**Background**

Prosthetics clinics fit powered hands to adults who have lost the right hand. They also service them under warranty and pay for the repairs. They need a myoelectric hand: one commanded by muscle signals from electrodes in the arm socket, with a wrist that the wearer turns by hand. Volume is 1,000 right hands a year.

**Goals**

- Each of the five digits moves on its own command and closes within 1.2 s unloaded.
- Grip of 4.4 N at each fingertip and 10.8 N at the thumb pad.
- Hooked fingers carry a 30 kg bag (300 N). One stretched finger holds 50 N at its pad. Loads stay held without power.
- The thumb can be set over at least 60°, between facing the fingers and lying to the side. It holds its setting against 0.9 Nm.
- The wrist turns at least 300° and holds against 1.5 Nm.
- A knock on the back of a finger must not go straight into its drive.
- A clinic can change one finger in its own workshop within an hour.

**Constraints**

- Mass 490 g including the wrist.
- At most 215 mm from socket rim to longest fingertip; palm at most 95 mm wide without the thumb.
- Socket: 47 mm bore, 15 mm seat, four radial M3 screws at 90°, 10.5 mm inside the rim, with free room behind.
- Supply: 7.4 V two-cell battery in the socket, at most 43 W at that voltage, two-pole plug. Electrodes: four-pole plug, 1.25 mm pitch.
- Daily wear with sweat, rain splashes and household dirt; no immersion.
- Assessment to ISO 22523.
- Factory cost aim: 2,000 US dollars.

The maker has general machining, sheet-metal, moulding and electronics assembly shops, and regular suppliers of castings, forgings, stampings, sintered and printed parts, springs, heat treatment and plating.

The designer's answer:

**A stretched finger is the hard case**

The grip forces are small; the static loads are not. I take the middle finger, with its knuckle 41.5 mm from the middle joint and the pad another 41 mm on. One drive is to bend both joints. With the linkage described below, the outer segment of the straight finger swings 1.94 times as fast as the driven lever, about a point 22 mm ahead of the knuckle. A force at the pad, 60.5 mm beyond that point, works on an effective arm of 1.94 × 60.5 = 117 mm. Gripping with 4.4 N asks 0.52 Nm at the knuckle. Holding 50 N asks 5.9 Nm. The drive must hold eleven times what it has to move, without power.

That rules out a plain gear train at the knuckle, which would run back and need a brake in every finger. A lead screw holds by itself: M4 x 0.7 has a lead angle of about 3.6°, below the friction angle of steel on brass. The price is efficiency, about 30%.

Next is where the drives go. A 12 mm gearmotor with encoder is 34 mm long and the screw reaches 32.5 mm ahead of it, 66.5 mm together. The hand I am drawing reaches 192 mm from the socket rim. If I gave all 23 mm left under the limit to the middle finger's 41.5 mm first segment, the longest of the four, it would be 64.5 mm, still too short. So the motors lie in the palm. The knuckles stand 19 to 20 mm apart, and the fingers fan from -4.2° to 7.2°, so the motors converge toward the wrist. One big motor with tendons would save mass, but it would need a clutch per digit to move them separately.

**One pull that bends two joints**

The motor gives 2.1 mNm at 0.9 A. Through 23:1 gearing at 80% and the screw at 30%, that is 104 N, or about 90 N after friction in the nut's guide. The drive link pulls 8.4 mm from the knuckle pin: 0.75 Nm, less 0.02 for the opening spring. I rate it at 0.6 Nm, and at 0.5 Nm in the shut fist, where the arm falls to 6 mm.

The nut runs in a T-slot in a steel housing, because the link pulls 6 mm above the screw and would tip it. The screw's collar works against a 4 x 9 x 4 thrust ball bearing. Its D-socket floats along the motor shaft, so the shaft carries no thrust.

A crossed four-bar carries the motion to the outer segment: a steel lever inside the finger and two flat coupling links beside it. A tendon would be lighter, but it stretches and frays, and the clinic pays for that. A torsion spring of flat wire at the middle joint opens the finger. The drive link only pulls: its pin sits in a slot with 5.5 mm of travel, so a knock folds the finger by about 34° before the screw feels it.

With 50 N on the pad, the two coupling links together push 50 × 37.1 / 4.15 = 447 N into the middle joint. The root of the outer segment is therefore a hardened 420 fork, bonded and pinned into an aluminium segment. The first segment is an aluminium tube with 1.1 mm walls that steadies the links.

**A thumb with one motor**

Powering the thumb's swing as well would take a sixth motor. Five at their 1.1 A limit would already draw 41 W at 7.4 V. A common limit that held them to less could make room for a sixth, but its 15.5 g, and a drive to go with it, would fall on a hand that is too heavy as it is. The wearer sets the swing by hand instead. Three disc springs press the bracket's hub with 610 N. Two faces at 4.6 mm radius and a friction of 0.2 hold 1.1 Nm, and a ball marks three positions.

The fifth motor rides in the thumb, so only wires cross the swing. With 40:1 gearing the screw gives about 160 N after friction, on an arm of at least 8.8 mm: 1.4 Nm. At the pad, 10.8 N asks 1.25 Nm. The carrier round this motor is 420 steel, because the side force that swings the thumb passes through its two 1.5 mm arms.

**A wrist that wires pass through**

A lock on the wrist would hold more, but it must be released and turned with the one other hand. I use friction: a wave spring of 260 N on acetal, two faces at 20 mm radius, 2.1 Nm. A split aluminium collar grips a flange on each side of the joint. The middle is hollow, so eight wires cross in an 82 mm coil without a slip ring, and a pin in a groove stops the joint at ±175°.

The controller sits in the spigot. The driver board lies under the back shell, with one bridge per motor. It holds each motor to 1.1 A; a common limit of 5 A isn't in the model yet. Each finger motor's six-wire lead reaches only its own socket, which leaves the fifth for the thumb's.

**Small curved pieces at 1,000 a year**

Many of the metal pieces are small and curved, and some are hollow. Milling them from solid would take many set-ups each, and pressure dies for so many shapes would not pay back at this volume. The cost aim decides for investment casting, with machining only on seats, bores and eyes: A356 aluminium for frame, knuckle plate and segments, 420 steel for the linkage. It also decides what is shared. All four fingers use the same housing, nut, clevis, drive link, base and fork; levers, coupling links and first segments come in three lengths, outer segments and pads in two. The coupling links are flat, so they are laser cut from 304 sheet.

Covers are moulded: PC-ABS for the back, and a ribbed silicone palm cover with bellows round the thumb. Pins are stainless and packed with waterproof grease, without seals. Gearmotors, thrust bearings, disc springs, dowels and standard screws are bought.

**Putting it together and taking a finger off**

The drives are built and run in on the bench, then lowered between the frame's rails and screwed down. The knuckle plate follows. Each finger slides in through its cradle until its base meets the housing, takes two M2 screws from the back, and is joined to its drive by one pressed pin. Then come thumb, wrist flange, board, shells, palm cover, spigot and collar.

To change a finger, the clinic cuts the silicone seal at the thumb, peels off the cover, removes palm shell and back shell, and undoes those two screws and the pin.

**Against the brief**

- **Separate digits, closing time:** met, against 1.2 s. The finger's nut covers its 15 mm in 1.0 s (30,000 rpm / 23 × 0.7 mm = 15 mm/s), and the thumb's 50° also take 1.0 s.
- **Grip:** met by calculation. The middle finger needs 0.52 of 0.6 Nm stretched and about 0.4 of 0.5 Nm in the shut fist, and the thumb 1.25 of 1.4 Nm.
- **50 N on a stretched finger:** to be tested. The pull is 5.9 Nm / 8.4 mm = 700 N, an estimated 10 to 15% over the thrust bearing's static rating. The screw stands still under it, and handbooks allow a standing ball bearing about twice its rating under a steady load; a jolt on top could still dent the races. Bearing, frame and wrist liners are to be tested under this load.
- **30 kg bag:** to be tested. I estimate 400 N in each drive link; the acetal wrist liners under an off-centre pull are the doubtful pieces, and their pressure has to be worked out first. The self-locking screws hold the fingers without power.
- **Thumb setting:** 70° of 60° met. **Wrist:** 350° of 300° met. Their hold is not shown: 1.1 of 0.9 Nm and 2.1 of 1.5 Nm assume a friction of 0.2, and grease or sweat that brings it below about 0.16 or 0.14 makes them slip too soon. Both must be measured wet, with stronger springs if they fall short. Neither has a lock, so a larger force turns them.
- **Knocks:** met for the first 34° of a stretched finger and about 30° of a half-bent one; beyond that the drive is loaded. The same freedom lets a finger nod when the hand is jolted palm down by more than about 1 g.
- **Finger change within an hour:** to be tested. The cover must be resealed afterwards, and common silicone adhesive takes about a day to cure. A fast-curing one, or a clamp band instead, must be chosen first.
- **Mass:** missed. I estimate 530 g against 490 g; the steel linkage and five 15.5 g gearmotors are the price of the holding loads. Will the buyer take 530 g? If not, all that is above 490 g must come out of the steel pieces, and their strength has to be worked out again.
- **Size:** met, 192 mm of at most 215 and about 83 mm of 95.
- **Socket, plugs:** met: 47 mm spigot, 15 mm seat, four M3 at 90°, 10.5 mm inside the rim; two-pole and 1.25 mm four-pole plugs.
- **Power:** not shown as drawn, and to be tested. With all five motors at their own limit they would take 41 W, two fully loaded 150 mA logic supplies add about 2 W, and the electrodes' supply comes on top, so nothing would be left of the 43 W. The driver board must therefore hold the five together to 5 A, which has to be added before release: 5 × 7.4 = 37 W, or 39 W with the logic, which would leave 4 W for the electrodes. The grip needs only 0.9 A a motor, 4.5 A for all five.
- **Sweat, rain and dirt; ISO 22523:** to be tested. Water can enter by the knuckle plate's arches, and the boards have no coating yet: one must be specified.
- **Cost:** not costed. Shared finger pieces, castings, laser-cut links and bought drives serve it.

Three points need watching in production. The 2 mm eyes are reamed before hardening. The index drive passes a frame pillar with about 0.1 mm to spare, less than a casting's tolerance, so that pillar must be milled or thinned. The gearmotor's length and face holes must be checked against the unit that is bought.

The missed mass must be settled before release; the model that follows has no lighter steel pieces yet.

design.py (build123d, millimetres) builds the pieces and their assembly, and ends with product, the parts list, where each made piece names the folder of its shop programs. Its other words: bodies: what moves as one, the first standing still; joins: how the copies of a body hold; joints: a tree, each at 0 in the pose drawn; holds_by: the pair that keeps a setting, or hand, or load; stops: copies that meet at the end of a range; loops: pins that close a linkage; couples: gears, screws, belts and cables; followers: pushed along until they touch; springs: their two ends; order: each copy with the way it comes from, and how far; show: about six seconds of the product at work; stands: false if it is held, hung or bolted down; mounted: what a wall, door or bench holds; slings: cloth or cord fast to two bodies; part_of: the larger machine; carries: the load of its use; yearly: how many are made in a year; spec: the ratings, loads, sizes and flows of such a product; turn: leaves its place by turning; drives: what moves each axis; tools: tool points with their payload; harnesses: wires and cables with their ends, holds and runs, cut to length. Part 1 of 3:

FILE: design.py
"""Right myoelectric hand prosthesis: five lead-screw drives, a hand-set thumb swing and a passive wrist."""

import functools
import math
from bisect import bisect
from collections import namedtuple
from itertools import accumulate

from build123d import *


# The hand's own frame: X from the collar's upper face to the fingertips, Y to the little finger, Z out of the palm.
HAND = Pos(0, 0, 72.4) * Rot(90, 0, 0)

# Fits
PIN, PRESS, STOP_PIN = 2, 1.98, 3.015  # a link pin's seat, a dowel's seat in aluminium, and the swing's stop pins, H7/s6 in ground seats
# The linkage turns on solid ground pins. A knurl in the middle holds in the tongue, and passes the running eyes
PIN_JOURNAL, PIN_KNURL, KNURL_L, RUN, LINK_PIN_L, LEVER_PIN_L = 1.99, 2.05, 1.8, 2.06, 6, 8
PIVOT, PIVOT_PLAY, PIVOT_HEAD, CURL_HEAD, PIVOT_HEAD_H, SLOT_W, SLOT_DEPTH = 2.5, 0.05, 3.8, 3.3, 1.3, 0.5, 0.6
PLAY, CAST_PLAY = 0.1, 0.2  # a side, between machined and between cast cheeks
LEAD_IN, FACING = 0.2, 0.5  # chamfer of an eye, and stock on a cast face
PITCH = {1.6: 0.35, 2: 0.4, 2.5: 0.45, 3: 0.5, 4: 0.7}
COUNTERSINK = {1.6: 3.6, 2: 4.4}  # ISO 15065, in which an ISO 7046 head lies flush

# Wrist: radii, and stations along X
SPIGOT_R, SPIGOT_END, SPIGOT_SHOULDER, SPIGOT_ROOM_R, SPIGOT_BORE_R = 23.5, -28, -13, 19.5, 13.5  # 47 x 15 lamination spigot
SOCKET_HOLE_X, SOCKET_HOLE_ANGLE = -23.5, 31
COLLAR_R, COLLAR_END, COLLAR_BEVEL_X, COLLAR_TOP_R, COLLAR_SPLIT, COLLAR_GAP = 26.5, -11, -4.5, 23.3, -45, 0.3
CLAMP_R, CLAMP_X, CLAMP_SEAT, CLAMP_BORE = 23.8, -7.3, 3.5, 4  # the tangential screws, whose counterbores open as teardrops
CLAMP_TAIL_W, CLAMP_TAIL = 2.5, 4.8  # the teardrops' feather edges are milled blunt
COLLAR_HEEL = -9  # behind it the halves meet, so that the screws clamp the flange and never the liner
LIP_R, GROOVE_R, JOURNAL_R, LINER = 20, 21.5, 19.1, 0.8
JOURNAL_LIP, FLANGE_LIP, FLANGE_TOP, FLANGE_BORE_R = (-8.6, -6.8), (-4.6, -2), 3, 12
FLANGE_FACE, FLANGE_PILOT_R, LIP_CHAMFER = -6, 18.6, 0.4  # the pilot centres the wave spring, and stands 0.3 off the friction ring
SPIGOT_RELIEF_R, SPIGOT_RELIEF, SPIGOT_FLARE = 21.7, (-21, -14), 3.5
FLANGE_WINDOW_R, FLANGE_WINDOWS, COUNTERBORE = 15.4, (27, 54, 135, 165), 4.8  # lightening holes
THRUST_RING = (17.4, 21.2, 0.5)
WRIST_RANGE, STOP_R, STOP_GROOVE_W, STOP_GROOVE_DEPTH = 175, 16, 2.5, 1.8
FLANGE_SCREWS = [(side * 15, z) for side in (-1, 1) for z in (-3, 3)]  # Y, Z
CAP_R, CAP_T, CAP_SCREW_R, CAP_POSTS, LEAD_HOLE, LEAD_HOLE_D = 23.2, 1.4, 21.2, [(0, -14.5), (0, 14.5)], (-13.5, -2), 6.5
LEAD_SIDES = (1.5, -1.8)  # the battery lead and the electrode lead in that hole
CONTROLLER_R, CONTROLLER_X, CONTROLLER_HOLE, BOARD_T = 18.5, -21.7, 2.4, 0.8
TIE_AT, TIE_SPAN, TIE_HOLE = (-7.6, 0), 6, 2.6  # two holes in the controller for the wrist harness's tie

# Skin of the palm. A row is x, y0, y1, z0, z1, fullness above, fullness below, height of the widest line.
PALM = [(-1, -23, 23, -23, 23, 2, 2, 0), (3, -24, 24, -23, 22.5, 2, 2, -1), (9, -30, 30, -23.5, 20, 2.2, 2.8, -5),
        (16, -35.5, 35, -23.5, 17, 2.5, 3.6, -8), (25, -38, 37.5, -23.5, 13.5, 3, 4, -10), (35, -39.5, 39, -23, 10.5, 3.6, 4, -10),
        (48, -40.5, 40.5, -22.7, 8, 4.5, 4, -10), (60, -41, 41, -22.3, 7, 5, 4, -10), (72, -41, 41.5, -22, 6.5, 5, 4.3, -10),
        (85, -39.1, 40.5, -21, 6, 5, 4.8, -10), (97, -36.5, 38.5, -19.5, 6, 5, 5, -10)]
VALLEYS, VALLEY_X, VALLEY_DEPTH, VALLEY_W = (-18.5, 1.5, 21), (74, 97), 2, 5  # between the knuckles of the back shell
SILICONE, PALM_WALL, BACK_WALL, PLATE_WALL = 1.2, 1.3, 1.5, 1.4
SEAM_Z, BACK_START = -12, 12
HEM, HEM_TUCK, HEM_SQUEEZE, CUFF_L, CUFF_STRETCH = 1.2, 1.5, 0.2, 3.8, 0.5  # of the palm cover
COVER_EDGE = [(66.5, -45), (66.5, -21), (65.5, -8), (63.5, 6), (61, 21), (56.5, 46)]
RIB_ENDS, RIB_X, RIB_SLANT, RIB_BOW, RIB_PITCH, RIB_R = (-34, -34, -7.5, 0, 5.5, 9.5, 12.5, 15, 17, 19), 58.2, 0.155, 0.0008, 3.85, 1.15
# Rings of the thumb bellows: centre, lean toward the thumb side, lean toward the fingers, radius
BELLOWS = [((20.5, -17.3, 3.4), 8, 16, 16.5), ((20.5, -18.5, 13.5), 11, 18, 21), ((20.5, -21, 15.7), 15, 16, 17.5), ((19, -22, 18.5), 17, 14, 21),
           ((18.7, -25.5, 20.4), 21, 16, 17.3), ((19.2, -25.4, 23.2), 24, 17, 19), ((18.8, -28.5, 24.7), 28, 16, 15.4),
           ((19.5, -28.5, 27.5), 31, 15, 17)]
CREST, BOOT_LIP = 0.7, 0.5  # the land on each fold, and the bevel at the boot's mouth
BOOT = [((22, -32.5, 31.3), 38, 22, 15.5), ((29, -38, 33.5), 44, 38, 14), ((36.5, -42.3, 35.8), 47, 50, 12.7), ((42.9, -45.8, 38), 47, 56, 12)]
BUTTON_AT, BUTTON_SIZE, BUTTON_FACE, BUTTON_FLANGE = (68, 0.5), (9.7, 7), -22.6, -20.1
BACK_BOSSES = [(61, -33.7), (30, 32.3)]

# Knuckle plate
RIM = [(71.6, -46, -6), (71.2, -39, -3), (70.3, -32, -0.9), (71, -20, 0), (71.7, -9, 0), (69.5, 7, 0), (66.5, 19, 0), (64.3, 31, -0.6), (64.8, 39, -2.9), (65.3, 46, -6)]  # X, Y, fall
BROW = [(-4, 9), (1, 4.4), (5, 2.2), (11, 0.4), (16, -1.8), (20.5, -6.5)]  # ahead of the rim, and Z: the rim's bevel, which runs on as the top of both side walls
BAY_SIDES, BAY_CORNER = [(55, -40.8), (99, -35.8), (99, 38.7), (55, 40)], 4  # both side walls run in toward the outer fingers
FRONT = [(83.5, -45), (90, -38), (93, -27), (91.4, -19.5), (93.6, -14), (94.6, -8), (93.3, -2.7), (91.4, 2), (92.3, 7), (91.8, 13), (89, 18.3), (86.8, 22.8), (88, 29), (85, 39), (78.5, 46)]
FRONT_WALL, FRONT_R, FRONT_LIP, FRONT_LIP_Z, FRONT_SLOPE = 1.3, 0.8, 0.8, -10.4, 0.8  # the scalloped wall caps the back shell, and slopes from its lip up to the floor
ARCH_R, CRADLE_W, CRADLE_Z, CRADLE_R = 3, 16.2, -6.2, 4.5  # a finger's openings in the rim and in the front wall
FLOOR = [(-45, -4), (-28, -4), (-8, -6.3), (11, -6.3), (30, -4), (45, -4)]  # Y, Z
FLOOR_R, LOWER_FLOOR, STEP_LINE = 0.7, -7.8, [(82, -45), (81.5, -8), (80.5, 8), (80, 18.5), (76.6, 22.5), (76, 45)]
PLATE_SCREWS, WEB_SCREW = [(77, -35.2, -4), (77, 1, -6.3), (71, 36.8, -4)], (83.6, 1.6)

# Frame and driver board
FRAME_Z, FRAME_REAR, BOARD_Z, PILLAR_D, PILLAR_TOP = (-15, -12.8), (33, 33, 25), -15.6, 4.2, 1.5
PILLARS, TAIL_SCREW = [(61.6, -17.5), (56.8, 18.2), (30, 15.6)], (9.2, 14)
BOARD_SCREWS = [*PILLARS, TAIL_SCREW]
# Ribs between the fingers' drives: start, a point ahead, and the top edge as (X, Z), which dips under the knuckle plate
FRAME_RIBS = [((8, -15.6), PILLARS[0], [(8, 0.5), (63, 0.5), (69.3, -7.1), (79.5, -7.1), (79.6, -9.7), (85, -9.7)]),
              ((8, 14), PILLARS[1], [(8, 0.5), (59, 0.5), (64.6, -7.1), (75.5, -7.1), (75.6, -9.7), (80.5, -9.7)]),
              ((34, -0.5), PLATE_SCREWS[1][:2], [(34, -11), (47, -6), (66, -6), (68.6, -8.2), (77, -8.2)])]
FRAME_RIB_T, RAIL_W, RAIL_H, RAIL_START = 1.8, 1.5, 0.7, 14.5  # two rails locate the feet of each housing and base
FRAME_WINDOW, FRAME_WINDOW_R = (-46.5, -37), 3.2  # under the middle and the ring finger's motor mounts
BEAMS, BEAM_W, BEAM_END, DRIVER_HOLE, SWITCH_BACKER = (-15.6, 14), 6, 7, 2.2, 4.2
DRIVER_OUTLINE = [(4, -4), (33.5, -4), (33.5, -28), (73, -28), (73, -10), (80, -4), (80, 5), (73, 10), (73, 25.5), (70.5, 28), (33.5, 28), (33.5, 18.3), (27, 18.3),
                  (27, 12.9), (33.5, 12.9), (33.5, 4), (12.5, 4), (12.5, 16.7), (6, 16.7), (4, 13)]
MOTOR_SOCKET_X, MOTOR_SOCKETS, WRIST_SOCKET = 36.8, {"index": -22, "middle": -10.7, "ring": 9.3, "little": 22, "thumb": -0.7}, (7, 3)

# Fingers. Each has a frame at its knuckle pin: x along it, z toward the palm side.
Finger = namedtuple("Finger", "name knuckle fan length")
MEDIUM, LONG, SHORT = 35.5, 41.5, 31  # knuckle to middle joint
FINGERS = [Finger("index", (87.5, -28.2, -8), -4.2, MEDIUM), Finger("middle", (89, -8.4, -9.5), 0, LONG),
           Finger("ring", (85.7, 11.5, -9.5), 4.3, MEDIUM), Finger("little", (81.6, 30.4, -9.5), 7.2, SHORT)]
FINGER_RANGE = 90
ROCKER = (-5, 3.5)  # where the coupling links turn on the base
JOINT_Z, CURL = 7.5, (3.9, 4.5)  # middle joint, and the lever's pin from it
HORN, NUT_PIN, CLEVIS_PIN, RELIEF = (7.2, 7.7), (-14.8, 9), (-5.5, 9), 5.5
EYE_R, BIG_EYE_R = 1.9, 2.2
TONGUE, CHEEK, EAR, LINK_T = 1.3, 2.7, 3.9, 1.2  # half widths of the layers of a joint, and the links' sheet
FORK, LINK_Y = TONGUE + CAST_PLAY, (EAR + CAST_PLAY, EAR + CAST_PLAY + LINK_T)
GRIP, CURL_GRIP = LINK_Y[1] + PLAY, CHEEK + PLAY
SEGMENT_WALL, SEGMENT_SCREW, SEGMENT_SIDE = 1.1, 7.5, 6.6
WINDOW_END, BRIDGE_END = {MEDIUM: 16, LONG: 16, SHORT: 15}, {MEDIUM: 20.5, LONG: 25.5, SHORT: 17.5}
# Outer segments with their pads, from the middle joint: x, half width, back, pad; then the tip
TIP_ROWS = {True: ([(4, 6.5, -3.9, 7.9), (14, 6.4, -2.2, 9.7), (26, 6, 1.7, 12), (36, 5.8, 7.3, 17), (42, 5.3, 11, 19.8)], (48.5, 17.5)),
            False: ([(4, 6.4, -3.9, 7.9), (12, 6.1, -2.3, 9.2), (19, 5.7, 0.5, 10.8), (28, 5, 5.7, 14.5)], (34, 12))}
TIP_BASE, PAD_BAND, PAD_RIM = 5, 7.5, 0.6
TANG_END, TANG_Z, TANG_PIN, BOND = 14.5, (1.2, 6), (11.5, 3.6), 0.15  # the steel fork's tang, and the epoxy round it
TIP_POCKET_W, TIP_POCKET_FLOOR, PAD_KEY = {True: 6.6, False: 5.5}, 1.9, 3.2  # the last two from the back and from the pad's face
SPRING_WIRE, SPRING_DEPTH = 0.25, 1  # flat wire, wound on edge; the pitch leaves room for its inner edge to thicken
SPRING_R, SPRING_TURNS, SPRING_PITCH, SPRING_LEGS, SPRING_SLOPES, SPRING_PRELOAD = 3, 18, 0.275, (7, 3.4), (5, 50), 100
SPRING_ARBOR = (2.7, 4.5, 5)  # bore, outside, length

# Lead-screw drive, measured from the gearhead's face
DRIVE_AT = (-41, 3)  # in a finger's frame
MOTOR_D, GEARHEAD_L, CAN_L, ENCODER_D, ENCODER_L = 12, 12, 18, 9, 4
MOTOR_L = GEARHEAD_L + CAN_L + ENCODER_L
NOSE_D, NOSE_L, SHAFT_D, SHAFT_L, SHAFT_FLAT = 4, 1, 2, 3.5, 0.75
MOTOR_SCREW_R, FACE_TAP, HEAD_ROOM, END_PLAY, SOCKET_PLAY, PILOT_PLAY = 4, 3.2, 4.2, 0.15, 0.02, 0.03
WASHER_T, COLLAR_D, COLLAR_L, BEARING_D, BEARING_L, SEAT_D, BLOCK_L, BLOCK_R = 0.5, 7, 1.5, 9, 4, 9.1, 8.5, 6.3
MOUNT_T, MOUNT_FLOOR, MOUNT_PILOT, MOUNT_ROOM = 2.5, 1.4, 0.5, 7.4  # a finger's motor mount
MOUNT_SCREW, MOUNT_EAR_R, MOUNT_LUG_END, MOUNT_SPOT = (5.4, 3.3), 1.65, 8.35, 3.5
CUP_D, CUP_L, CUP_FLOOR, CUP_LUG_R, CUP_LUG_W, CUP_NOTCH, THUMB_BLOCK_L = 11, 7.5, 1.5, 7.2, 8, 1.7, 9  # the thumb's bearing cup
SCREW_D, SCREW_END, THUMB_SCREW_END = 4, 32.5, 26
NUT_L, NUT_W, NUT_NECK, NUT_UNDER, NUT_SHELF, NUT_PIN_X, NUT_NOSE, NUT_CORNER = 8.5, 7.8, 5.4, 3.2, 4, 2.2, 2.5, 2.5
T_SLOT, T_SLOT_PLAY, T_SLOT_END, T_SLOT_R = 3.5, 0.06, BLOCK_L + 0.2, 3
CHANNEL_END, FOOT_END, CHANNEL_W, CHANNEL_Z, FOOT_W = 32.6, 30.5, 10.4, (-4.5, 1.5), 5.6
HOUSING_SCREWS, BASE_SCREWS, FOOT_POCKET, FOOT_POCKET_R = (13, 25), (-8.4, -4.1), (16.8, 21.2), 1.7

# Thumb. Its frame is at its root: x along it, z toward the pad.
SWING_AT, SWING, SWING_RANGE = (-18, 12), 47, (-42, 28)  # Y, Z of the swing axis; from the palm's normal; to opposed, to the side
THUMB_ROOT, THUMB_OPEN, THUMB_RANGE = (16.5, 21), 33, (-19, 31)
THUMB_HINGE, THUMB_CRANK, THUMB_DRIVE_AT, THUMB_NUT_X = (-5.5, 0), (-5.5, 10), (32, -2), 44.8
THUMB_NUT_L, THUMB_NUT_W, THUMB_NUT_SHELF, COUPLER_SHANK, COUPLER_CROTCH = 8, 7, 6.3, 2.8, 3.6
COUPLER_PIN, PUSH_PIN, PUSH_KNEE = (47.5, 5.8), (47.5, -6.7), (62.5, -6.4)
TIP_PIVOT, TIP_PIN, THUMB_LUG = (63, 6.2), (64, -3), 3
THUMB_PIN, ARM_Y = 3, (6.3, 7.8)
SHOULDER_L, SHOULDER_SECTION = 3.5, [(7, -6), (7.8, -4.2), (8.3, -2.3), (8.3, 1.8), (7.8, 3)]  # the carrier's cheeks behind the cup's lugs
GUIDE_D, GUIDE_L, GUIDE_LIFT, GUIDE_X = 2.5, 20, 4.2, 39.8  # the rod beside the screw that keeps the nut from tipping
SLEEVE = [(28, 9.8, -10.8, 10.8), (42, 9.7, -10.6, 10.7), (57, 10, -12, 11.2)]
SLEEVE_FULLNESS, SLEEVE_WALL, SLEEVE_LIP, SLEEVE_SCREW_X, SLEEVE_SEAT = 2.4, 1.1, 0.8, 37.5, 8.5
SLEEVE_RIB_R, SLEEVE_RIB_L = 11.4, 1.1  # it stands behind the bead of the boot's cuff
THUMB_TIP = [(59, 7.7, -8.5, 9.3), (66, 8.7, -7.8, 10.3), (74, 9, -5.7, 10.8), (82, 8.2, -3.3, 10), (88, 6.7, -1.8, 8.5), (91.5, 5.2, -0.8, 7.2),
             (93.7, 3.4, 0.5, 5.7), (94.7, 1.8, 1.8, 4.4), (95, 0.7, 2.6, 3.6)]
THUMB_TIP_BASE, THUMB_HEEL_R, TONGUE_R, THUMB_GAP = 60.3, 2, 2.4, THUMB_LUG + CAST_PLAY
EAR_NOSE, EAR_UNDER, CARRIER_TOP = TIP_PIVOT[0] + 2.4, TIP_PIVOT[1] - 2.1, TIP_PIVOT[1] + 2.1  # the carrier's ears, between which the tip's tongue turns
EAR_RECESS = [(55, 0.6), (65.6, 4.3, 2.5), (66.6, 13), (55, 13)]
THUMB_SLOT = [(55, -12), (69, -12), (69.5, 0, 2), (66, TIP_PIVOT[1] - TONGUE_R, 2), (THUMB_TIP_BASE, TIP_PIVOT[1] - TONGUE_R, 2.1), (THUMB_TIP_BASE, 12), (55, 12)]
THUMB_KEY = ((74, 85), (-1.5, 1.5), (-0.3, 5))  # the pad's tongue
DISH_Y, DISH_R, DISH_SLOPE, PIN_WELL = 7.4, 3.1, 25, 4.8  # the shallow dish in each flank, and the well in it for the link pin's head
LUG_X, LUG_R, LUG_LEDGE = (7.5, 16.5), 5.5, 1  # the ledge lies under the flat of the shaft's head
LUG_STEP_Z, LUG_STEPS = 1.5, [(11.5, -17.3), (13, -13.6)]  # X, Y of the corners where it clears the index and the middle motor
SWING_SHAFT, SWING_SEAT, SWING_HEAD, SWING_HEAD_FLAT, SWING_FLATS = 6, 6.015, (10, 1.5), 4, 4.6
SHIM_T, KEYED_T, HUB_L, HUB_R, HUB_FLANGE, DISC_T, DISC_R = 0.5, 1.2, 10, 4.5, 1.5, 2.2, 10.5
HUB_X, HUB_STOCK = LUG_X[1] + SHIM_T, 0.4
BRACKET_ARM = [(HUB_X, 0), (HUB_X, 7.2), (14, 7.2, 2), (9.4, 17), (13.9, 19), (14.6, 14.6, 1.5), (20.3, 11.8, 2), (20.6, 7.4, 1.5), (23.5, 4), (23.5, 0)]
BRACKET_HALF, DISC_TOP, DISC_GROUND = 2, (7.2, 8.3), 6.7  # the disc ends under the coupler's fork and beside it, and is ground short of the arm
DISC_SPRING, DISC_SPRINGS, END_WASHER = (6.2, 12.5, 0.78), 3, (3.2, 9, 1)  # as fitted, in series
SHAFT_END = HUB_X + HUB_L + KEYED_T + DISC_SPRINGS * DISC_SPRING[2]
DETENT_R, DETENT_BALL, DETENT_HOLE, DETENT_DEPTH = 8, 3, 1.8, 6.3
BALL_X = HUB_X - math.sqrt(DETENT_BALL**2 - DETENT_HOLE**2) / 2
DETENT_SPRING_L = BALL_X - DETENT_BALL / 2 - (LUG_X[1] - DETENT_DEPTH)

X, Y, Z = Vector(1, 0, 0), Vector(0, 1, 0), Vector(0, 0, 1)
LOW = (Align.CENTER, Align.CENTER, Align.MIN)
HIGH = (Align.CENTER, Align.CENTER, Align.MAX)


# ---- Sketches and features that many pieces share

def sin(angle):
    return math.sin(math.radians(angle))


def cos(angle):
    return math.cos(math.radians(angle))


def side_point(point, y=0):
    return Vector(point[0], y, point[1])


def facing(at, way):
    """A place whose z points this way."""
    return Plane(at, z_dir=way).location


def outline(points, plane=Plane.XY):
    """A polygon; a third number rounds that corner."""
    with BuildSketch(plane) as sketch:
        corners = [p[:2] for p in points]
        turn = sum(a[0] * b[1] - a[1] * b[0] for a, b in zip(corners, corners[1:] + corners[:1]))
        Polygon(*(corners if turn > 0 else corners[::-1]), align=None)
        for p in points:
            if len(p) > 2:
                fillet(sketch.vertices().sort_by_distance((*p[:2], 0))[0], p[2])
    return sketch.sketch


def curved(curve, corners, plane=Plane.XY):
    """A smooth curve, closed by straight lines through the corners."""
    with BuildSketch(plane) as sketch:
        with BuildLine():
            Spline(*curve)
            Polyline(curve[-1], *corners, curve[0])
        make_face()
    return sketch.sketch


def bar(*eyes, plane=Plane.XZ):
    """Circles (x, z, radius), each joined to the next by their tangents."""
    with BuildSketch(plane) as sketch:
        for (*a, ra), (*b, rb) in zip(eyes, eyes[1:]):
            a, b = Vector(*a), Vector(*b)
            way = (b - a).normalized()
            spread = math.degrees(math.acos((ra - rb) / (b - a).length))
            left, right = way.rotate(Axis.Z, spread), way.rotate(Axis.Z, -spread)
            with BuildLine():
                ThreePointArc(a + left * ra, a - way * ra, a + right * ra)
                Line(a + right * ra, b + right * rb)
                ThreePointArc(b + right * rb, b + way * rb, b + left * rb)
                Line(b + left * rb, a + left * ra)
            make_face()
    return sketch.sketch


def prism(sketch, way, start, end):
    """A sketch on a main plane, drawn out between two stations."""
    with BuildPart() as part:
        extrude(sketch.moved(Location(way * start)), end - start, dir=way)
    return part.part


def block(xs, ys, zs):
    return Solid.make_box(xs[1] - xs[0], ys[1] - ys[0], zs[1] - zs[0], Plane((xs[0], ys[0], zs[0])))


def rod(at, way, d, length, draft=0):
    if draft:
        return Solid.make_cone(d / 2, d / 2 + length * sin(draft), length, Plane(at, z_dir=way))
    return Solid.make_cylinder(d / 2, length, Plane(at, z_dir=way))


def turned(profile):
    """A piece that is all round, from its half section (radius, z)."""
    with BuildPart() as part:
        revolve(outline(profile, Plane.XZ), Axis.Z)
    return part.part


def ring(bore, outside, height):
    return turned([(bore / 2, 0), (outside / 2, 0), (outside / 2, height), (bore / 2, height)])


Bore = namedtuple("Bore", "at along d depth kind sink beyond", defaults=("drill", 0, 1))  # kind: drill, ream or tap; beyond: tap drill under the thread


def drill(bores):
    """Cuts holes, with their drill points and countersinks, in the piece that is being built."""
    for b in bores:
        core, deep = ((b.d - PITCH[b.d]) / 2, b.depth + b.beyond) if b.kind == "tap" else (b.d / 2, b.depth)
        mouth = [(b.sink / 2, -0.3), (b.sink / 2, 0), (b.d / 2, (b.sink - b.d) / 2)] if b.sink else [(b.d / 2, -0.3)]
        thread = [(b.d / 2, b.depth), (core, b.depth)] if b.kind == "tap" else []
        add(turned([(0, -0.3), *mouth, *thread, (core, deep), (0, deep + 0.6 * core)]).moved(facing(b.at, b.along)), mode=Mode.SUBTRACT)


def across(point, half, d, side=1):
    """A reamed eye along y, right through a width of twice half, with a lead-in on the side that its pin comes from."""
    return Bore(side_point(point, side * half), -side * Y, d, 2 * half + 0.2, "ream", round(d + 2 * LEAD_IN, 1))


# ---- Sculpted bodies

def section(row, count, lean, lift):
    """Two half ovals that meet at the widest line. lean is the lower one's draft; lift raises it into valleys."""
    x, y0, y1, z0, z1, above, below, mid = row
    y, half, edges = (y0 + y1) / 2, (y1 - y0) / 2, []
    for high, power in ((z1 - mid, above), (z0 - mid, below)):
        inward = max(-high, 0) * sin(lean)
        turns = [k * 180 / 400 for k in range(401)]
        rise = [sin(t) ** (2 / power) if 0 < t < 180 else 0 for t in turns]
        fine = [(y + (half - inward * r) * math.copysign(abs(cos(t)) ** (2 / power), cos(t)), mid + high * r) for t, r in zip(turns, rise)]
        run = [0, *accumulate(math.dist(a, b) for a, b in zip(fine, fine[1:]))]
        spots = [(bisect(run, s := run[-1] * k / count) - 1, s) for k in range(1, count)]
        inner = [[a + (b - a) * (s - run[i]) / (run[i + 1] - run[i]) for a, b in zip(fine[i], fine[i + 1])] for i, s in spots]
        points = [Vector(x, py, pz + (lift(x, py) if lift and high < 0 else 0)) for py, pz in inner]
        ways = [Vector(0, -inward, way * high).normalized() * (run[-1] / count) for way in (1, -1)]
        edges.append(Edge.make_spline([Vector(x, y1, mid), *points, Vector(x, y0, mid)], ways, parameters=list(range(count + 1)), scale=False))
    return Wire(edges)


def even(rows, count):
    """Rows at even steps, on curves that pass through the given ones and never overshoot them."""
    steps = [math.hypot(b[0] - a[0], max(abs(v - u) for u, v in zip(a[1:5], b[1:5]))) for a, b in zip(rows, rows[1:])]
    rates = [[(v - u) / h for u, v in zip(a, b)] for a, b, h in zip(rows, rows[1:], steps)]
    slopes = [rates[0], *([2 * p * q / (p + q) if p * q > 0 else 0 for p, q in zip(a, b)] for a, b in zip(rates, rates[1:])), rates[-1]]
    out = []
    for i in range(count):
        s, k = i * sum(steps) / (count - 1), 0
        while k < len(steps) - 1 and s > steps[k]:
            s, k = s - steps[k], k + 1
        t, h = s / steps[k], steps[k]
        out.append([(1 + 2 * t) * (1 - t) ** 2 * a + t * (1 - t) ** 2 * h * p + t * t * (3 - 2 * t) * b + t * t * (t - 1) * h * q
                    for a, b, p, q in zip(rows[k], rows[k + 1], slopes[k], slopes[k + 1])])
    return out


def sculpt(rows, stations=16, count=8, lean=0, lift=None):
    return Solid.make_loft([section(row, count, lean, lift) for row in even(rows, stations)])


def inset(rows, wall):
    """The rows of the room inside a wall, which runs a little past both ends."""
    out = []
    for k, row in enumerate(rows):
        a, b = rows[max(k - 1, 0)], rows[min(k + 1, len(rows) - 1)]
        sides = [row[i] + wall * math.hypot(1, (b[i] - a[i]) / (b[0] - a[0])) * (1 if i % 2 else -1) for i in range(1, 5)]
        out.append((row[0] + wall / 2 * ((k == len(rows) - 1) - (k == 0)), *sides, *row[5:]))
    return out


def digit_rows(rows, tip=None, fullness=2.3, widest=0.5):
    """Full rows from (x, half width, back, front), closed by a dome at the tip."""
    x, half, z0, z1 = rows[-1]
    for f in (0.93, 0.8, 0.62, 0.42, 0.25, 0.12) if tip else ():
        ahead = math.sqrt(1 - f * f)
        centre = (z0 + z1) / 2 * (1 - ahead) + tip[1] * ahead
        rows = [*rows, (x + (tip[0] - x) * ahead, half * f, centre - (z1 - z0) / 2 * f, centre + (z1 - z0) / 2 * f)]
    return [(r[0], -r[1], r[1], r[2], r[3], fullness, fullness, r[2] + widest * (r[3] - r[2])) for r in rows]


def valleys(x, y):
    grown = max(x - VALLEY_X[0], 0) / (VALLEY_X[1] - VALLEY_X[0])
    return VALLEY_DEPTH * grown**1.5 * sum(math.exp(-(((y - v) / VALLEY_W) ** 2)) for v in VALLEYS)


@functools.cache
def palm_body(wall=0):
    """The palm's skin, or what lies so far under it."""
    return sculpt(inset(PALM, wall), stations=24, count=22, lean=2, lift=valleys)


# ---- Wrist. Its round pieces have their z along the hand's X, and their y along the hand's Z.

WRIST = Plane.YZ.location


def wrist_point(r, angle, z):
    """A point at an angle from the palm's normal toward the little finger."""
    return Vector(r * sin(angle), r * cos(angle), z)


SPIGOT_OUTSIDE = [(SPIGOT_R - 0.3, SPIGOT_END), (SPIGOT_R, SPIGOT_END + 0.3), (SPIGOT_R, SPIGOT_SHOULDER), (COLLAR_R - 0.5, SPIGOT_SHOULDER),
                  (COLLAR_R, SPIGOT_SHOULDER + 0.5), (COLLAR_R, COLLAR_END - 0.2)]
JOURNAL_LIP_R = GROOVE_R - 0.2
SPIGOT_INSIDE = [(SPIGOT_ROOM_R + 0.3, SPIGOT_END), (SPIGOT_ROOM_R, SPIGOT_END + 0.3), (SPIGOT_ROOM_R, SPIGOT_SHOULDER - 0.5),
                 (SPIGOT_BORE_R + SPIGOT_FLARE, SPIGOT_SHOULDER - 0.5), (SPIGOT_BORE_R, SPIGOT_SHOULDER - 0.5 + SPIGOT_FLARE), (SPIGOT_BORE_R, JOURNAL_LIP[1])]
STOP_GROOVE_END = WRIST_RANGE - math.degrees((STOP_GROOVE_W - PIN) / 2 / STOP_R)
CAP_SCREWS = [SOCKET_HOLE_ANGLE + 45 + 90 * k for k in range(4)]


def spigot_holes():
    radial = [Bore(wrist_point(SPIGOT_R, a - 45, SOCKET_HOLE_X), -wrist_point(1, a - 45, 0), 3, 5, "tap") for a in CAP_SCREWS]
    return radial + [Bore(wrist_point(CAP_SCREW_R, a, SPIGOT_END), Z, 1.6, 4.4, "tap") for a in CAP_SCREWS]


def make_spigot():
    neck = [(JOURNAL_R, COLLAR_END - 0.2), (JOURNAL_R, JOURNAL_LIP[0]), (JOURNAL_LIP_R, JOURNAL_LIP[0]), (JOURNAL_LIP_R, JOURNAL_LIP[1])]
    with BuildPart() as spigot:
        revolve(outline(SPIGOT_OUTSIDE + neck + SPIGOT_INSIDE[::-1], Plane.XZ), Axis.Z)
        add(rod((0, 0, SPIGOT_RELIEF[0]), Z, 2 * SPIGOT_RELIEF_R, SPIGOT_RELIEF[1] - SPIGOT_RELIEF[0]), mode=Mode.SUBTRACT)
        with BuildSketch(Plane.XY.offset(JOURNAL_LIP[1])):  # the stop pin runs in this groove
            with BuildLine() as path:
                CenterArc((0, 0), STOP_R, 90 - STOP_GROOVE_END, 2 * STOP_GROOVE_END)
            SlotArc(path.edge(), STOP_GROOVE_W)
        extrude(amount=-STOP_GROOVE_DEPTH, mode=Mode.SUBTRACT)
        drill(spigot_holes())
    return spigot.part


FLANGE_LIP_R, NECK_R, FLANGE_SCREW_SEAT = GROOVE_R - 0.1, 21.4, FLANGE_LIP[1]
FLANGE_STEP = [(FLANGE_PILOT_R, FLANGE_FACE), (FLANGE_PILOT_R, FLANGE_LIP[0]), (FLANGE_LIP_R - 0.3, FLANGE_LIP[0]), (FLANGE_LIP_R, FLANGE_LIP[0] + 0.3)]


def flange_holes():
    return [Bore((0, STOP_R, FLANGE_FACE), Z, PRESS, FLANGE_TOP - FLANGE_FACE + 0.2, "ream")]


def flange_windows():
    return [wrist_point(FLANGE_WINDOW_R, side * a, FLANGE_FACE) for side in (-1, 1) for a in FLANGE_WINDOWS]


def make_wrist_flange():
    with BuildPart() as flange:
        revolve(outline([(FLANGE_BORE_R + 0.5, FLANGE_FACE), *FLANGE_STEP, (FLANGE_LIP_R, FLANGE_LIP[1] - LIP_CHAMFER), (FLANGE_LIP_R - LIP_CHAMFER, FLANGE_LIP[1]), (LIP_R, FLANGE_LIP[1]),
                         (LIP_R, PLAY), (NECK_R, PLAY), (NECK_R, FLANGE_TOP - 2), (NECK_R - 0.6, FLANGE_TOP),
                         (FLANGE_BORE_R + 0.5, FLANGE_TOP), (FLANGE_BORE_R, FLANGE_TOP - 0.5), (FLANGE_BORE_R, FLANGE_FACE + 0.5)], Plane.XZ), Axis.Z)
        for y, z in FLANGE_SCREWS:
            add(rod((y, z, FLANGE_SCREW_SEAT), -Z, COUNTERBORE, 5), mode=Mode.SUBTRACT)
            add(rod((y, z, FLANGE_SCREW_SEAT), Z, 2.7, 6), mode=Mode.SUBTRACT)
        add([rod(p, Z, COUNTERBORE, FLANGE_TOP - FLANGE_FACE) for p in flange_windows()], mode=Mode.SUBTRACT)
        drill(flange_holes())
    return flange.part


COLLAR_GROOVE = (JOURNAL_LIP[0] - LINER, FLANGE_LIP[1])
COLLAR_OUTSIDE = [(COLLAR_TOP_R, 0), (COLLAR_R, COLLAR_BEVEL_X), (COLLAR_R, COLLAR_END)]


def collar_holes(tapped):
    return [Bore((side * CLAMP_R, COLLAR_GAP / 2, CLAMP_X), Y, *((2, 5, "tap") if tapped else (2.2, 5))) for side in (-1, 1)]


def collar_half(tapped):
    inside = [(LIP_R, COLLAR_END), (LIP_R, COLLAR_GROOVE[0]), (GROOVE_R, COLLAR_GROOVE[0]), (GROOVE_R, COLLAR_GROOVE[1]), (LIP_R, COLLAR_GROOVE[1]), (LIP_R, 0)]
    with BuildPart() as half:
        revolve(outline(COLLAR_OUTSIDE + inside, Plane.XZ), Axis.Z)
        split(bisect_by=Plane.ZX)
        add(block((-30, 30), (0, COLLAR_GAP / 2), (COLLAR_HEEL, 1)), mode=Mode.SUBTRACT)
        drill(collar_holes(tapped))
        for side in () if tapped else (-1, 1):
            add(rod((side * CLAMP_R, CLAMP_SEAT, CLAMP_X), Y, CLAMP_BORE, COLLAR_R), mode=Mode.SUBTRACT)
            add(prism(bar(*((side * r, CLAMP_X, CLAMP_TAIL_W / 2) for r in (CLAMP_R, COLLAR_R + 1))), Y, CLAMP_TAIL, COLLAR_R), mode=Mode.SUBTRACT)
    return half.part


def make_front_collar():
    return collar_half(tapped=True)


def make_rear_collar():
    return collar_half(tapped=False)


def make_wrist_liner():
    bore, top = LIP_R - LINER, JOURNAL_LIP[0]
    with BuildPart() as liner:
        revolve(outline([(bore, COLLAR_END - PLAY), (LIP_R, COLLAR_END - PLAY), (LIP_R, top - LINER), (FLANGE_LIP_R - LEAD_IN, top - LINER),
                         (FLANGE_LIP_R, top - LINER + LEAD_IN), (FLANGE_LIP_R, top), (bore, top)], Plane.XZ), Axis.Z)
        split(bisect_by=Plane((0, COLLAR_GAP / 2, 0), z_dir=Y))
    return liner.part


def make_thrust_ring():
    return ring(2 * THRUST_RING[0], 2 * THRUST_RING[1], THRUST_RING[2])


def make_wave_spring():
    return ring(37.4, 42, FLANGE_LIP[0] - JOURNAL_LIP[1] - THRUST_RING[2])


def make_end_cap():
    with BuildPart() as cap:
        revolve(outline([(0, SPIGOT_END - CAP_T), (CAP_R, SPIGOT_END - CAP_T, 0.4), (CAP_R, SPIGOT_END), (SPIGOT_ROOM_R - 0.15, SPIGOT_END), (SPIGOT_ROOM_R - 0.25, SPIGOT_END + 1.5),
                         (SPIGOT_ROOM_R - 1.15, SPIGOT_END + 1.5), (SPIGOT_ROOM_R - 1.2, SPIGOT_END), (0, SPIGOT_END)], Plane.XZ), Axis.Z)
        for post in CAP_POSTS:
            add(rod((*post, CONTROLLER_X), -Z, 4.2, CONTROLLER_X - SPIGOT_END, draft=1.5))
            add(rod((*post, CONTROLLER_X), -Z, 1.8, CONTROLLER_X - SPIGOT_END, draft=-0.6), mode=Mode.SUBTRACT)
        add(rod((*LEAD_HOLE, SPIGOT_END), -Z, LEAD_HOLE_D, CAP_T), mode=Mode.SUBTRACT)
        drill(Bore(wrist_point(CAP_SCREW_R, a, SPIGOT_END - CAP_T), Z, 1.8, CAP_T, sink=COUNTERSINK[1.6]) for a in CAP_SCREWS)
    return cap.part


def make_controller_board():  # aerial toward the end cap, socket toward the hand
    with BuildPart() as board:
        Cylinder(CONTROLLER_R, BOARD_T, align=LOW)
        with Locations(*CAP_POSTS):
            Hole(CONTROLLER_HOLE / 2)
        with Locations(TIE_AT), GridLocations(0, TIE_SPAN, 1, 2):
            Hole(TIE_HOLE / 2)
    return board.part


# ---- Palm

def finger_frame(finger):
    return Pos(*finger.knuckle) * Rot(0, 0, finger.fan)


def on_finger(finger, x, y=0, z=0):
    return (finger_frame(finger) * Pos(x, y, z)).position


SEAT_Z = DRIVE_AT[1] - BLOCK_R  # where housing and base stand on the frame, in a finger's frame
FRAME_T = FRAME_Z[1] - FRAME_Z[0]
DRIVE_SCREWS = [DRIVE_AT[0] + x for x in HOUSING_SCREWS]
SEAT_X, SEAT_W = (DRIVE_AT[0], -2), FOOT_W + 0.06
END_BLOCK_X, END_BLOCK_Y, END_BLOCK_Z = 11, (10.5, 17), (-10, 6)
LITTLE_ROOM, RING_ROOM = [(17, -3.2), (16.1, -5.4), (16.1, -16), (18, -16), (18, -3.2)], (9.6, 11.2)  # the end block clears two encoders
TIE_Z = (-0.7, 1.3)
TIE_BAR = ((END_BLOCK_X, 15.2), (-11.3, -10), TIE_Z)  # for the thumb motor's lead
TIE_BRIDGE = ((3.6, 5.6), (-END_BLOCK_Y[0], END_BLOCK_Y[0]), TIE_Z)  # for the wrist harness


def frame_holes():
    holes = [Bore(on_finger(f, x, 0, SEAT_Z - FRAME_T), Z, 2.2, FRAME_T + 0.2, sink=COUNTERSINK[2]) for f in FINGERS for x in DRIVE_SCREWS]
    holes += [Bore(on_finger(f, x, 0, SEAT_Z - FRAME_T), Z, 2.4, FRAME_T + 0.2) for f in FINGERS for x in BASE_SCREWS]  # the base slides up to its housing
    holes += [Bore((*p, PILLAR_TOP), -Z, 2, 4.6, "tap") for p in PILLARS] + [Bore((*p, BOARD_Z), Z, 2, 4, "tap") for p in BOARD_SCREWS]
    holes += [Bore((x, y, z - PLATE_WALL), -Z, 1.6, 4.3, "tap") for x, y, z in PLATE_SCREWS]
    holes += [Bore((*p, FRAME_Z[1]), -Z, 2.4, FRAME_T + 0.2) for p in BACK_BOSSES]
    holes += [Bore((FLANGE_TOP, y, z), X, 2.5, 5.8, "tap") for y, z in FLANGE_SCREWS]
    return holes + [Bore((LUG_X[1], SWING_AT[0], SWING_AT[1] - DETENT_R), -X, DETENT_BALL + 0.1, DETENT_DEPTH)]


def knuckle_line(x, half=5):
    """A line across the hand that passes each knuckle pin at this distance."""
    return [tuple(on_finger(f, x, y))[:2] for f in FINGERS for y in (-half, half)]


def lug_steps():
    (index_x, index_y), (middle_x, middle_y) = LUG_STEPS
    return [block((index_x, HUB_X), (-30, index_y), (END_BLOCK_Z[0], LUG_STEP_Z)), block((middle_x, HUB_X + 0.5), (middle_y, -12), (BOARD_Z, LUG_STEP_Z))]

def make_frame(cast=False):
    front = knuckle_line(-1.5, 6.5)
    notch = [(WEB_SCREW[0] - 3, WEB_SCREW[1] - 3.2, 2), (WEB_SCREW[0] - 3, WEB_SCREW[1] + 3.2, 2)]
    beams = [(y - BEAM_W / 2, y + BEAM_W / 2) for y in BEAMS]
    rear = [p for k, (y0, y1) in enumerate(beams) for p in ((FRAME_REAR[k], y0, 2), (BEAM_END, y0), (BEAM_END, y1), (FRAME_REAR[k + 1], y1, 2))][::-1]
    with BuildPart() as frame:
        add(prism(outline([(FRAME_REAR[0] + 1, -29, 2), (55, -36.5), (78.5, -37.6, 2), *front[:4], *notch, *front[4:], (74, 39.2, 1), (68, 39.2), (60, 36.5), (FRAME_REAR[2] + 1, 34.6, 2), *rear]), Z, *FRAME_Z))
        lug_y, lug_z = SWING_AT
        add(prism(outline([(lug_y - LUG_R, END_BLOCK_Z[0]), (lug_y + LUG_R, END_BLOCK_Z[0]), (lug_y + LUG_R, lug_z + LUG_R, LUG_R - 0.5), (lug_y - LUG_R, lug_z + LUG_R, LUG_R - 0.5)], Plane.YZ), X, LUG_X[0] - LUG_LEDGE, LUG_X[1] + FACING))
        for start, ahead, top in FRAME_RIBS:
            along = (Vector(ahead) - Vector(start)).normalized()
            edge = [((x - start[0]) / along.X, z) for x, z in top]
            extrude(outline([(0, FRAME_Z[1]), *edge, (edge[-1][0], FRAME_Z[1])], Plane(Vector(start), along, along.cross(Z))), FRAME_RIB_T / 2, both=True)
        for side, beam, end in zip((-1, 1), beams, (LUG_X[1] + FACING, END_BLOCK_X)):  # blocks for the wrist flange, on feet
            add(block((FLANGE_TOP - FACING * cast, END_BLOCK_X), sorted(side * y for y in END_BLOCK_Y), END_BLOCK_Z))
            add(block((BEAM_END, end), beam, (FRAME_Z[1], END_BLOCK_Z[0])))
        add([*lug_steps(), prism(outline(LITTLE_ROOM, Plane.YZ), X, 0, END_BLOCK_X + 1), block((RING_ROOM[0], END_BLOCK_X), (0, RING_ROOM[1]), (FRAME_Z[1], END_BLOCK_Z[1]))], mode=Mode.SUBTRACT)
        add(block((0, LUG_X[0]), (-30, lug_y - SWING_HEAD_FLAT), (END_BLOCK_Z[0], lug_z + LUG_R)), mode=Mode.SUBTRACT)
        add([block(*TIE_BAR), block(*TIE_BRIDGE)])
        for x, y in PILLARS:
            add(rod((x, y, BOARD_Z), Z, PILLAR_D, PILLAR_TOP - BOARD_Z))
        for x, y, z in PLATE_SCREWS:
            add(rod((x, y, FRAME_Z[1]), Z, PILLAR_D, z - PLATE_WALL - FRAME_Z[1]))
        add([rod((*BUTTON_AT, BOARD_Z), Z, SWITCH_BACKER, 1), rod((*TAIL_SCREW, BOARD_Z), Z, PILLAR_D, 1)])
        for f in FINGERS:
            seat, rails = (-SEAT_W / 2, SEAT_W / 2), (-SEAT_W / 2 - RAIL_W, SEAT_W / 2 + RAIL_W)
            if on_finger(f, 0, 0, SEAT_Z).Z > FRAME_Z[1] + PLAY:  # the index finger stands higher
                add(block(SEAT_X, rails, (SEAT_Z - FRAME_T, SEAT_Z)).moved(finger_frame(f)))
                add(prism(bar((DRIVE_SCREWS[0], 0, 2.9), (BASE_SCREWS[-1] + 2, 0, 2.9), plane=Plane.XY), Z, SEAT_Z - 6, SEAT_Z - FRAME_T).moved(finger_frame(f)), mode=Mode.SUBTRACT)
            add(block((SEAT_X[0] + RAIL_START, SEAT_X[1]), rails, (SEAT_Z, SEAT_Z + RAIL_H)).moved(finger_frame(f)))
            add(block(SEAT_X, seat, (SEAT_Z, SEAT_Z + RAIL_H)).moved(finger_frame(f)), mode=Mode.ADD if cast else Mode.SUBTRACT)
        for f in FINGERS[1:3]:
            add(prism(bar(*((x, 0, FRAME_WINDOW_R) for x in FRAME_WINDOW), plane=Plane.XY), Z, -10, 0).moved(finger_frame(f)), mode=Mode.SUBTRACT)
        if not cast:
            add(block((LUG_X[1], LUG_X[1] + FACING), (lug_y - LUG_R, lug_y + LUG_R), (LUG_STEP_Z, lug_z + LUG_R)), mode=Mode.SUBTRACT)
            add(block((0, LUG_X[0]), (lug_y - LUG_R, lug_y + LUG_R), (lug_z - SWING_HEAD_FLAT - PILOT_PLAY, lug_z + LUG_R)), mode=Mode.SUBTRACT)
            add(rod((0, *SWING_AT), X, SWING_SHAFT, HUB_X), mode=Mode.SUBTRACT)
            drill(frame_holes())
    return frame.part


def back_zone(grown=0):
    """What the back shell takes of the skin."""
    start, seam = BACK_START - grown, SEAM_Z + grown
    return prism(outline([(start - 3, -40), (start + 1.5, seam, 7 + grown), (120, seam), (120, -40)], Plane.XZ), Y, -60, 60)


def ahead_of_front(shift=0):
    return curved([(x + shift, y) for x, y in FRONT], [(130, FRONT[-1][1]), (130, FRONT[0][1])])


def button_oval(grown):
    with BuildSketch() as oval:
        with Locations(BUTTON_AT):
            Ellipse(BUTTON_SIZE[0] + grown, BUTTON_SIZE[1] + grown)
    return oval.sketch


def make_back_shell():
    bosses = [(*p, FRAME_Z[0], 4.6) for p in BACK_BOSSES] + [(*WEB_SCREW, LOWER_FLOOR - PLATE_WALL, 6)]
    with BuildPart() as shell:
        add(palm_body())
        add(back_zone(), mode=Mode.INTERSECT)
        add(prism(ahead_of_front(-FRONT_WALL - PLAY), Z, -30, 0), mode=Mode.SUBTRACT)
        add(palm_body(BACK_WALL).cut(*[rod(b[:3], -Z, 4.2, 12, draft=1.5) for b in bosses]), mode=Mode.SUBTRACT)
        add(rod(bosses[-1][:3], -Z, 4.2, bosses[-1][2] - SEAM_Z, draft=1.5))
        for *top, depth in bosses:
            add(rod(top, -Z, 1.8, depth, draft=-0.6), mode=Mode.SUBTRACT)
        add(prism(button_oval(0.2), Z, -30, SEAM_Z), mode=Mode.SUBTRACT)
    return shell.part


SWITCH_H, SWITCH_GAP, BUTTON_TRAVEL = 1.5, 0.25, 0.5


def make_button():
    board = BOARD_Z - BOARD_T
    with BuildPart() as button:
        add(prism(button_oval(0), Z, BUTTON_FACE, BUTTON_FLANGE))
        fillet(button.edges().group_by(Axis.Z)[0], 0.6)
        add(prism(button_oval(1.5), Z, BUTTON_FLANGE, board))  # its skirt stands on the driver board
        add(prism(button_oval(0.6), Z, BUTTON_FLANGE + 0.7, board), mode=Mode.SUBTRACT)
        add(rod((*BUTTON_AT, BUTTON_FLANGE), Z, 3, board - SWITCH_H - SWITCH_GAP - BUTTON_FLANGE))
    return button.part


def beyond_cover(shift=0):
    return prism(curved([(x + shift, y) for x, y in COVER_EDGE], [(110, 46), (110, -45)]), Z, -30, 15)


def thumb_opening():
    return prism(outline([(-5, -50), (39.5, -50), (39.5, -1, 16), (-5, -1)]), Z, -1, 40)


PALM_SHELL_START, PALM_SHELL_Z, WELL_FLOOR = 7, SEAM_Z + HEM - HEM_SQUEEZE, 1.2


def under_palm_shell(lift=0):
    """Its edge rises toward the wrist with the palm's widest line."""
    edge = [(-30, -4.5), (PALM_SHELL_START - 1, -4.5), (20, PALM_SHELL_Z), (120, PALM_SHELL_Z)]
    return prism(outline([*((x, z + lift) for x, z in edge), (120, -50), (-30, -50)], Plane.XZ), Y, -70, 70)


def make_palm_shell():  # backs the silicone
    with BuildPart() as shell:
        add(palm_body(SILICONE + 0.05))
        add([under_palm_shell(), block((-10, PALM_SHELL_START), (-50, 50), (-30, 30)), block((-10, 21), (-50, -10), (-30, 30))], mode=Mode.SUBTRACT)
        add(beyond_cover(PLAY + HEM_SQUEEZE - HEM), mode=Mode.SUBTRACT)
        add(block((-10, 11.5), (21, 50), (-30, 30)), mode=Mode.SUBTRACT)  # room for the little finger's motor
        add(thumb_opening(), mode=Mode.SUBTRACT)
        add(palm_body(SILICONE + PALM_WALL).cut(*[rod((*p, PILLAR_TOP), Z, 6.6, 15, draft=1.5) for p in PILLARS]), mode=Mode.SUBTRACT)
        for p in PILLARS:
            add(rod((*p, PILLAR_TOP + WELL_FLOOR), Z, 4.4, 15, draft=1.5), mode=Mode.SUBTRACT)
            add(rod((*p, PILLAR_TOP), Z, 2.3, WELL_FLOOR), mode=Mode.SUBTRACT)
    return shell.part


def rib(k):
    """A half-round rib that runs across the palm and round its little-finger edge, with blunt ends."""
    def x_at(y):
        return RIB_X - RIB_SLANT * y - RIB_BOW * y * y - RIB_PITCH * k

    palm_side = palm_body().faces().sort_by(SortBy.AREA)[-2:].sort_by(Axis.Z)[-1]
    bend_y = max(RIB_ENDS[k] + 2, 26 - 0.7 * k)
    steps = math.ceil((bend_y - RIB_ENDS[k]) / 5)
    rays = [((x_at(y), y, -8), Z) for y in (RIB_ENDS[k] + (bend_y - RIB_ENDS[k]) * i / steps for i in range(steps))]
    rays += [((x_at(bend_y + 14 * sin(a)), bend_y, -8), (0, sin(a), cos(a))) for a in range(0, 91, 15)]
    path = Edge.make_spline([max((hit[0] for hit in palm_side.find_intersection_points(Axis(*ray))), key=Vector(ray[1]).dot) for ray in rays])
    length = path.length
    ends = [(0, 0.3), (0.3, 0.7), (0.7, 0.92), (1.3, 1), (2.2, 1)]
    middle = round(length / 2.5)
    stations = [*ends, *((3.5 + (length - 7) * i / middle, 1) for i in range(middle + 1)), *((length - s, f) for s, f in ends[::-1])]
    rings = []
    for s, f in stations:
        at, way = path.position_at(s / length), path.tangent_at(s / length)
        rings.append(Wire.make_circle(RIB_R * f, Plane(at, x_dir=way.cross(X), z_dir=way)))
    return Solid.make_loft(rings)


def hoop(centre, lean, pitch, radius, shift=0):
    way = Vector(sin(pitch), -sin(lean) * cos(pitch), cos(lean) * cos(pitch))
    return Wire.make_circle(radius, Plane(Vector(centre) + way * shift, x_dir=X.cross(way), z_dir=way))


@functools.cache
def gaiter(wall=0):
    """The bellows and the boot over the thumb's root, or the room inside them."""
    folds = [hoop(*r[:3], r[3] - 1.5 * wall, land - wall * (k == 0)) for k, r in enumerate(BELLOWS) for land in ((-CREST / 2, CREST / 2) if k % 2 == (not wall) else (0,))]
    *place, radius = BOOT[-1]
    mouth = hoop(*place, radius - wall + 0.4, -CUFF_L) if wall else hoop(*place, radius)
    lip = [] if wall else [Solid.make_loft([mouth, hoop(*place, radius - BOOT_LIP, BOOT_LIP)])]
    return Solid.make_loft(folds, ruled=True).fuse(Solid.make_loft([folds[-1], *(hoop(*r[:3], r[3] - wall) for r in BOOT[:-1]), mouth]), *lip)


def cuff_bore(length):
    """The bead in the boot's mouth has the thumb sleeve's oval, and is stretched over it by 5%."""
    x, half, back, front = SLEEVE[0]
    rows = [(x + ahead, half - CUFF_STRETCH, back + CUFF_STRETCH, front - CUFF_STRETCH) for ahead in (-2, length)]
    return sculpt(digit_rows(rows, fullness=SLEEVE_FULLNESS), stations=2).moved(THUMB)


def cuff_groove():
    """Room for the sleeve's rib, behind the bead"""
    return rod((SLEEVE[0][0] + SLEEVE_RIB_L, 0, 0), -X, 2 * (SLEEVE_RIB_R - CUFF_STRETCH), 2 * SLEEVE_RIB_L).moved(THUMB)


def make_palm_cover():
    """Its hem turns in round the palm shell's edge, which squeezes it against back shell and knuckle plate; a tongue catches behind these."""
    with BuildPart() as cover:
        add(palm_body())
        add([zone.cut(palm_body(BACK_WALL + 0.05)) for zone in (back_zone(), beyond_cover())], mode=Mode.SUBTRACT)
        add([back_zone(-HEM_TUCK), beyond_cover(HEM_TUCK), rod((0.2, 0, 0), -X, 2 * COLLAR_TOP_R + 2, 5)], mode=Mode.SUBTRACT)
        add([rib(k) for k in range(len(RIB_ENDS))])
        add(gaiter())
        add(palm_body(SILICONE).cut(back_zone(HEM), beyond_cover(-HEM)), mode=Mode.SUBTRACT)
        add(palm_body(SILICONE + PALM_WALL), mode=Mode.SUBTRACT)
        add(gaiter(SILICONE), mode=Mode.SUBTRACT)
        add(cuff_bore(2 * CUFF_L), mode=Mode.SUBTRACT)
        add(cuff_groove(), mode=Mode.SUBTRACT)
    return cover.part


def knuckle_pocket(grown=0):
    """The open bay in which the finger linkages lie: two floors, and the slope down to the front lip."""
    with BuildSketch() as plan:
        add(curved([(x - grown, y) for x, y, _ in RIM], [(100, RIM[-1][1]), (100, RIM[0][1])]))
        add(outline([(x, y + math.copysign(grown, y)) for x, y in BAY_SIDES]), mode=Mode.INTERSECT)
        fillet(plan.vertices().sort_by(Axis.X)[:2], BAY_CORNER + grown)
    lip = ahead_of_front(-FRONT_LIP - grown / 2).face().moved(Pos(0, 0, FRONT_LIP_Z - 1.2 * grown))
    walls = prism(plan.sketch, Z, -20, 20)
    with BuildPart() as pocket:
        add(prism(outline([*((y, z - grown) for y, z in FLOOR), (45, 20), (-45, 20)], Plane.YZ), X, 55, 105))
        add(walls, mode=Mode.INTERSECT)
        floor = pocket.faces().filter_by(lambda face: face.normal_at().Z < -0.9).edges()
        fillet([edge for edge in floor if floor.count(edge) == 1 and edge.center().X < BAY_SIDES[1][0] - 1], FLOOR_R + grown)
        add(prism(outline([*((x - grown, y) for x, y in STEP_LINE), (105, 45), (105, -45)]), Z, LOWER_FLOOR - grown, 20))
        add(Solid.extrude(lip, Vector(-FRONT_SLOPE, 0, 1) * (LOWER_FLOOR - FRONT_LIP_Z + 0.5)))
        add(walls, mode=Mode.INTERSECT)
    return pocket.part


STATION_X = ROCKER[0] - PIVOT_HEAD / 2 - 0.5


def finger_arch(finger):
    """The channel in the floor for a finger's housing, which passes under the rim in an arch."""
    half, top = CHANNEL_W / 2 + 0.25, NUT_PIN[1] + EYE_R + 0.7
    return prism(outline([(-half, -6), (half, -6), (half, top, ARCH_R), (-half, top, ARCH_R)], Plane.YZ), X, -24, ROCKER[0]).moved(finger_frame(finger))


def finger_station(finger):
    """Room for a finger's base and the heads of its screws; it widens into the cradle of the first segment."""
    heads, half = GRIP + PIVOT_HEAD_H + 0.3, CRADLE_W / 2
    side = [(STATION_X, heads, 1), (-1.6, heads, 2), (1.2, half + 0.7), (10, half + 0.7)]
    with BuildPart() as room:
        add(prism(outline(side + [(x, -y, *r) for x, y, *r in side[::-1]]), Z, -10, 7.5))
        add(prism(outline([(-half, CRADLE_Z, CRADLE_R), (half, CRADLE_Z, CRADLE_R), (half, 10), (-half, 10)], Plane.YZ), X, -12, 12), mode=Mode.INTERSECT)
    return room.part.moved(finger_frame(finger))


def over_brow():
    """What lies over the one face that bevels the rim and tops the side walls."""
    profile = curved(BROW, [(30, BROW[-1][1]), (30, 16), (BROW[0][0], 16)], Plane.XZ).wire()
    return Solid.make_loft([profile.moved(Pos(*p)) for p in RIM])


def plate_holes():
    return [Bore(p, -Z, 1.8, PLATE_WALL + 0.2, sink=COUNTERSINK[1.6]) for p in PLATE_SCREWS] + [Bore((*WEB_SCREW, LOWER_FLOOR), -Z, 2.4, PLATE_WALL + 0.2)]


def make_knuckle_plate(cast=False):
    under_seam = block((50, 110), (-44, 45), (-30, SEAM_Z + PLAY)).cut(prism(ahead_of_front(-FRONT_WALL), Z, -40, 0))
    with BuildPart() as plate:
        add(palm_body())
        add(beyond_cover(PLAY), mode=Mode.INTERSECT)
        add(prism(ahead_of_front(), Z, -30, 15), mode=Mode.SUBTRACT)
        fillet(plate.faces().sort_by(Axis.X)[-1].edges(), FRONT_R)
        add(under_seam, mode=Mode.SUBTRACT)
        add((palm_body(PLATE_WALL) & block((50, 96), (-50, 50), (SEAM_Z, 15))).cut(knuckle_pocket(PLATE_WALL)), mode=Mode.SUBTRACT)
        add(knuckle_pocket(), mode=Mode.SUBTRACT)
        add(over_brow(), mode=Mode.SUBTRACT)
        add([room(f) for f in FINGERS for room in (finger_arch, finger_station)], mode=Mode.SUBTRACT)
        if not cast:
            drill(plate_holes())
    return plate.part


def make_driver_board():  # parts toward the back shell, so its y is the hand's -Y
    with BuildPart() as board:
        extrude(outline([(x, -y, 1) for x, y in DRIVER_OUTLINE]), BOARD_T, dir=Z)
        with Locations(*[(x, -y) for x, y in BOARD_SCREWS]):
            Hole(DRIVER_HOLE / 2)
    return board.part


# ---- Lead-screw drives. Round pieces have z along the screw, from the gearhead's face.

def make_gearmotor():
    """Coreless motor between its two-stage planetary gearhead and its encoder; the face has a pilot and two tapped holes."""
    r, cap, nose, bore, rear = MOTOR_D / 2, ENCODER_D / 2, NOSE_D / 2, SHAFT_D / 2 + 0.02, -GEARHEAD_L - CAN_L
    with BuildPart() as motor:
        add(turned([(0, -MOTOR_L), (cap - 0.5, -MOTOR_L), (cap, 0.5 - MOTOR_L), (cap, rear), (r - 0.5, rear), (r, rear + 0.5), (r, 0),
                    (nose, 0), (nose, NOSE_L - LEAD_IN), (nose - LEAD_IN, NOSE_L), (bore, NOSE_L), (bore, -2), (0, -2)]))
        add([rod((side * MOTOR_SCREW_R, 0, 0), -Z, 1.6, FACE_TAP) for side in (-1, 1)], mode=Mode.SUBTRACT)
    return motor.part
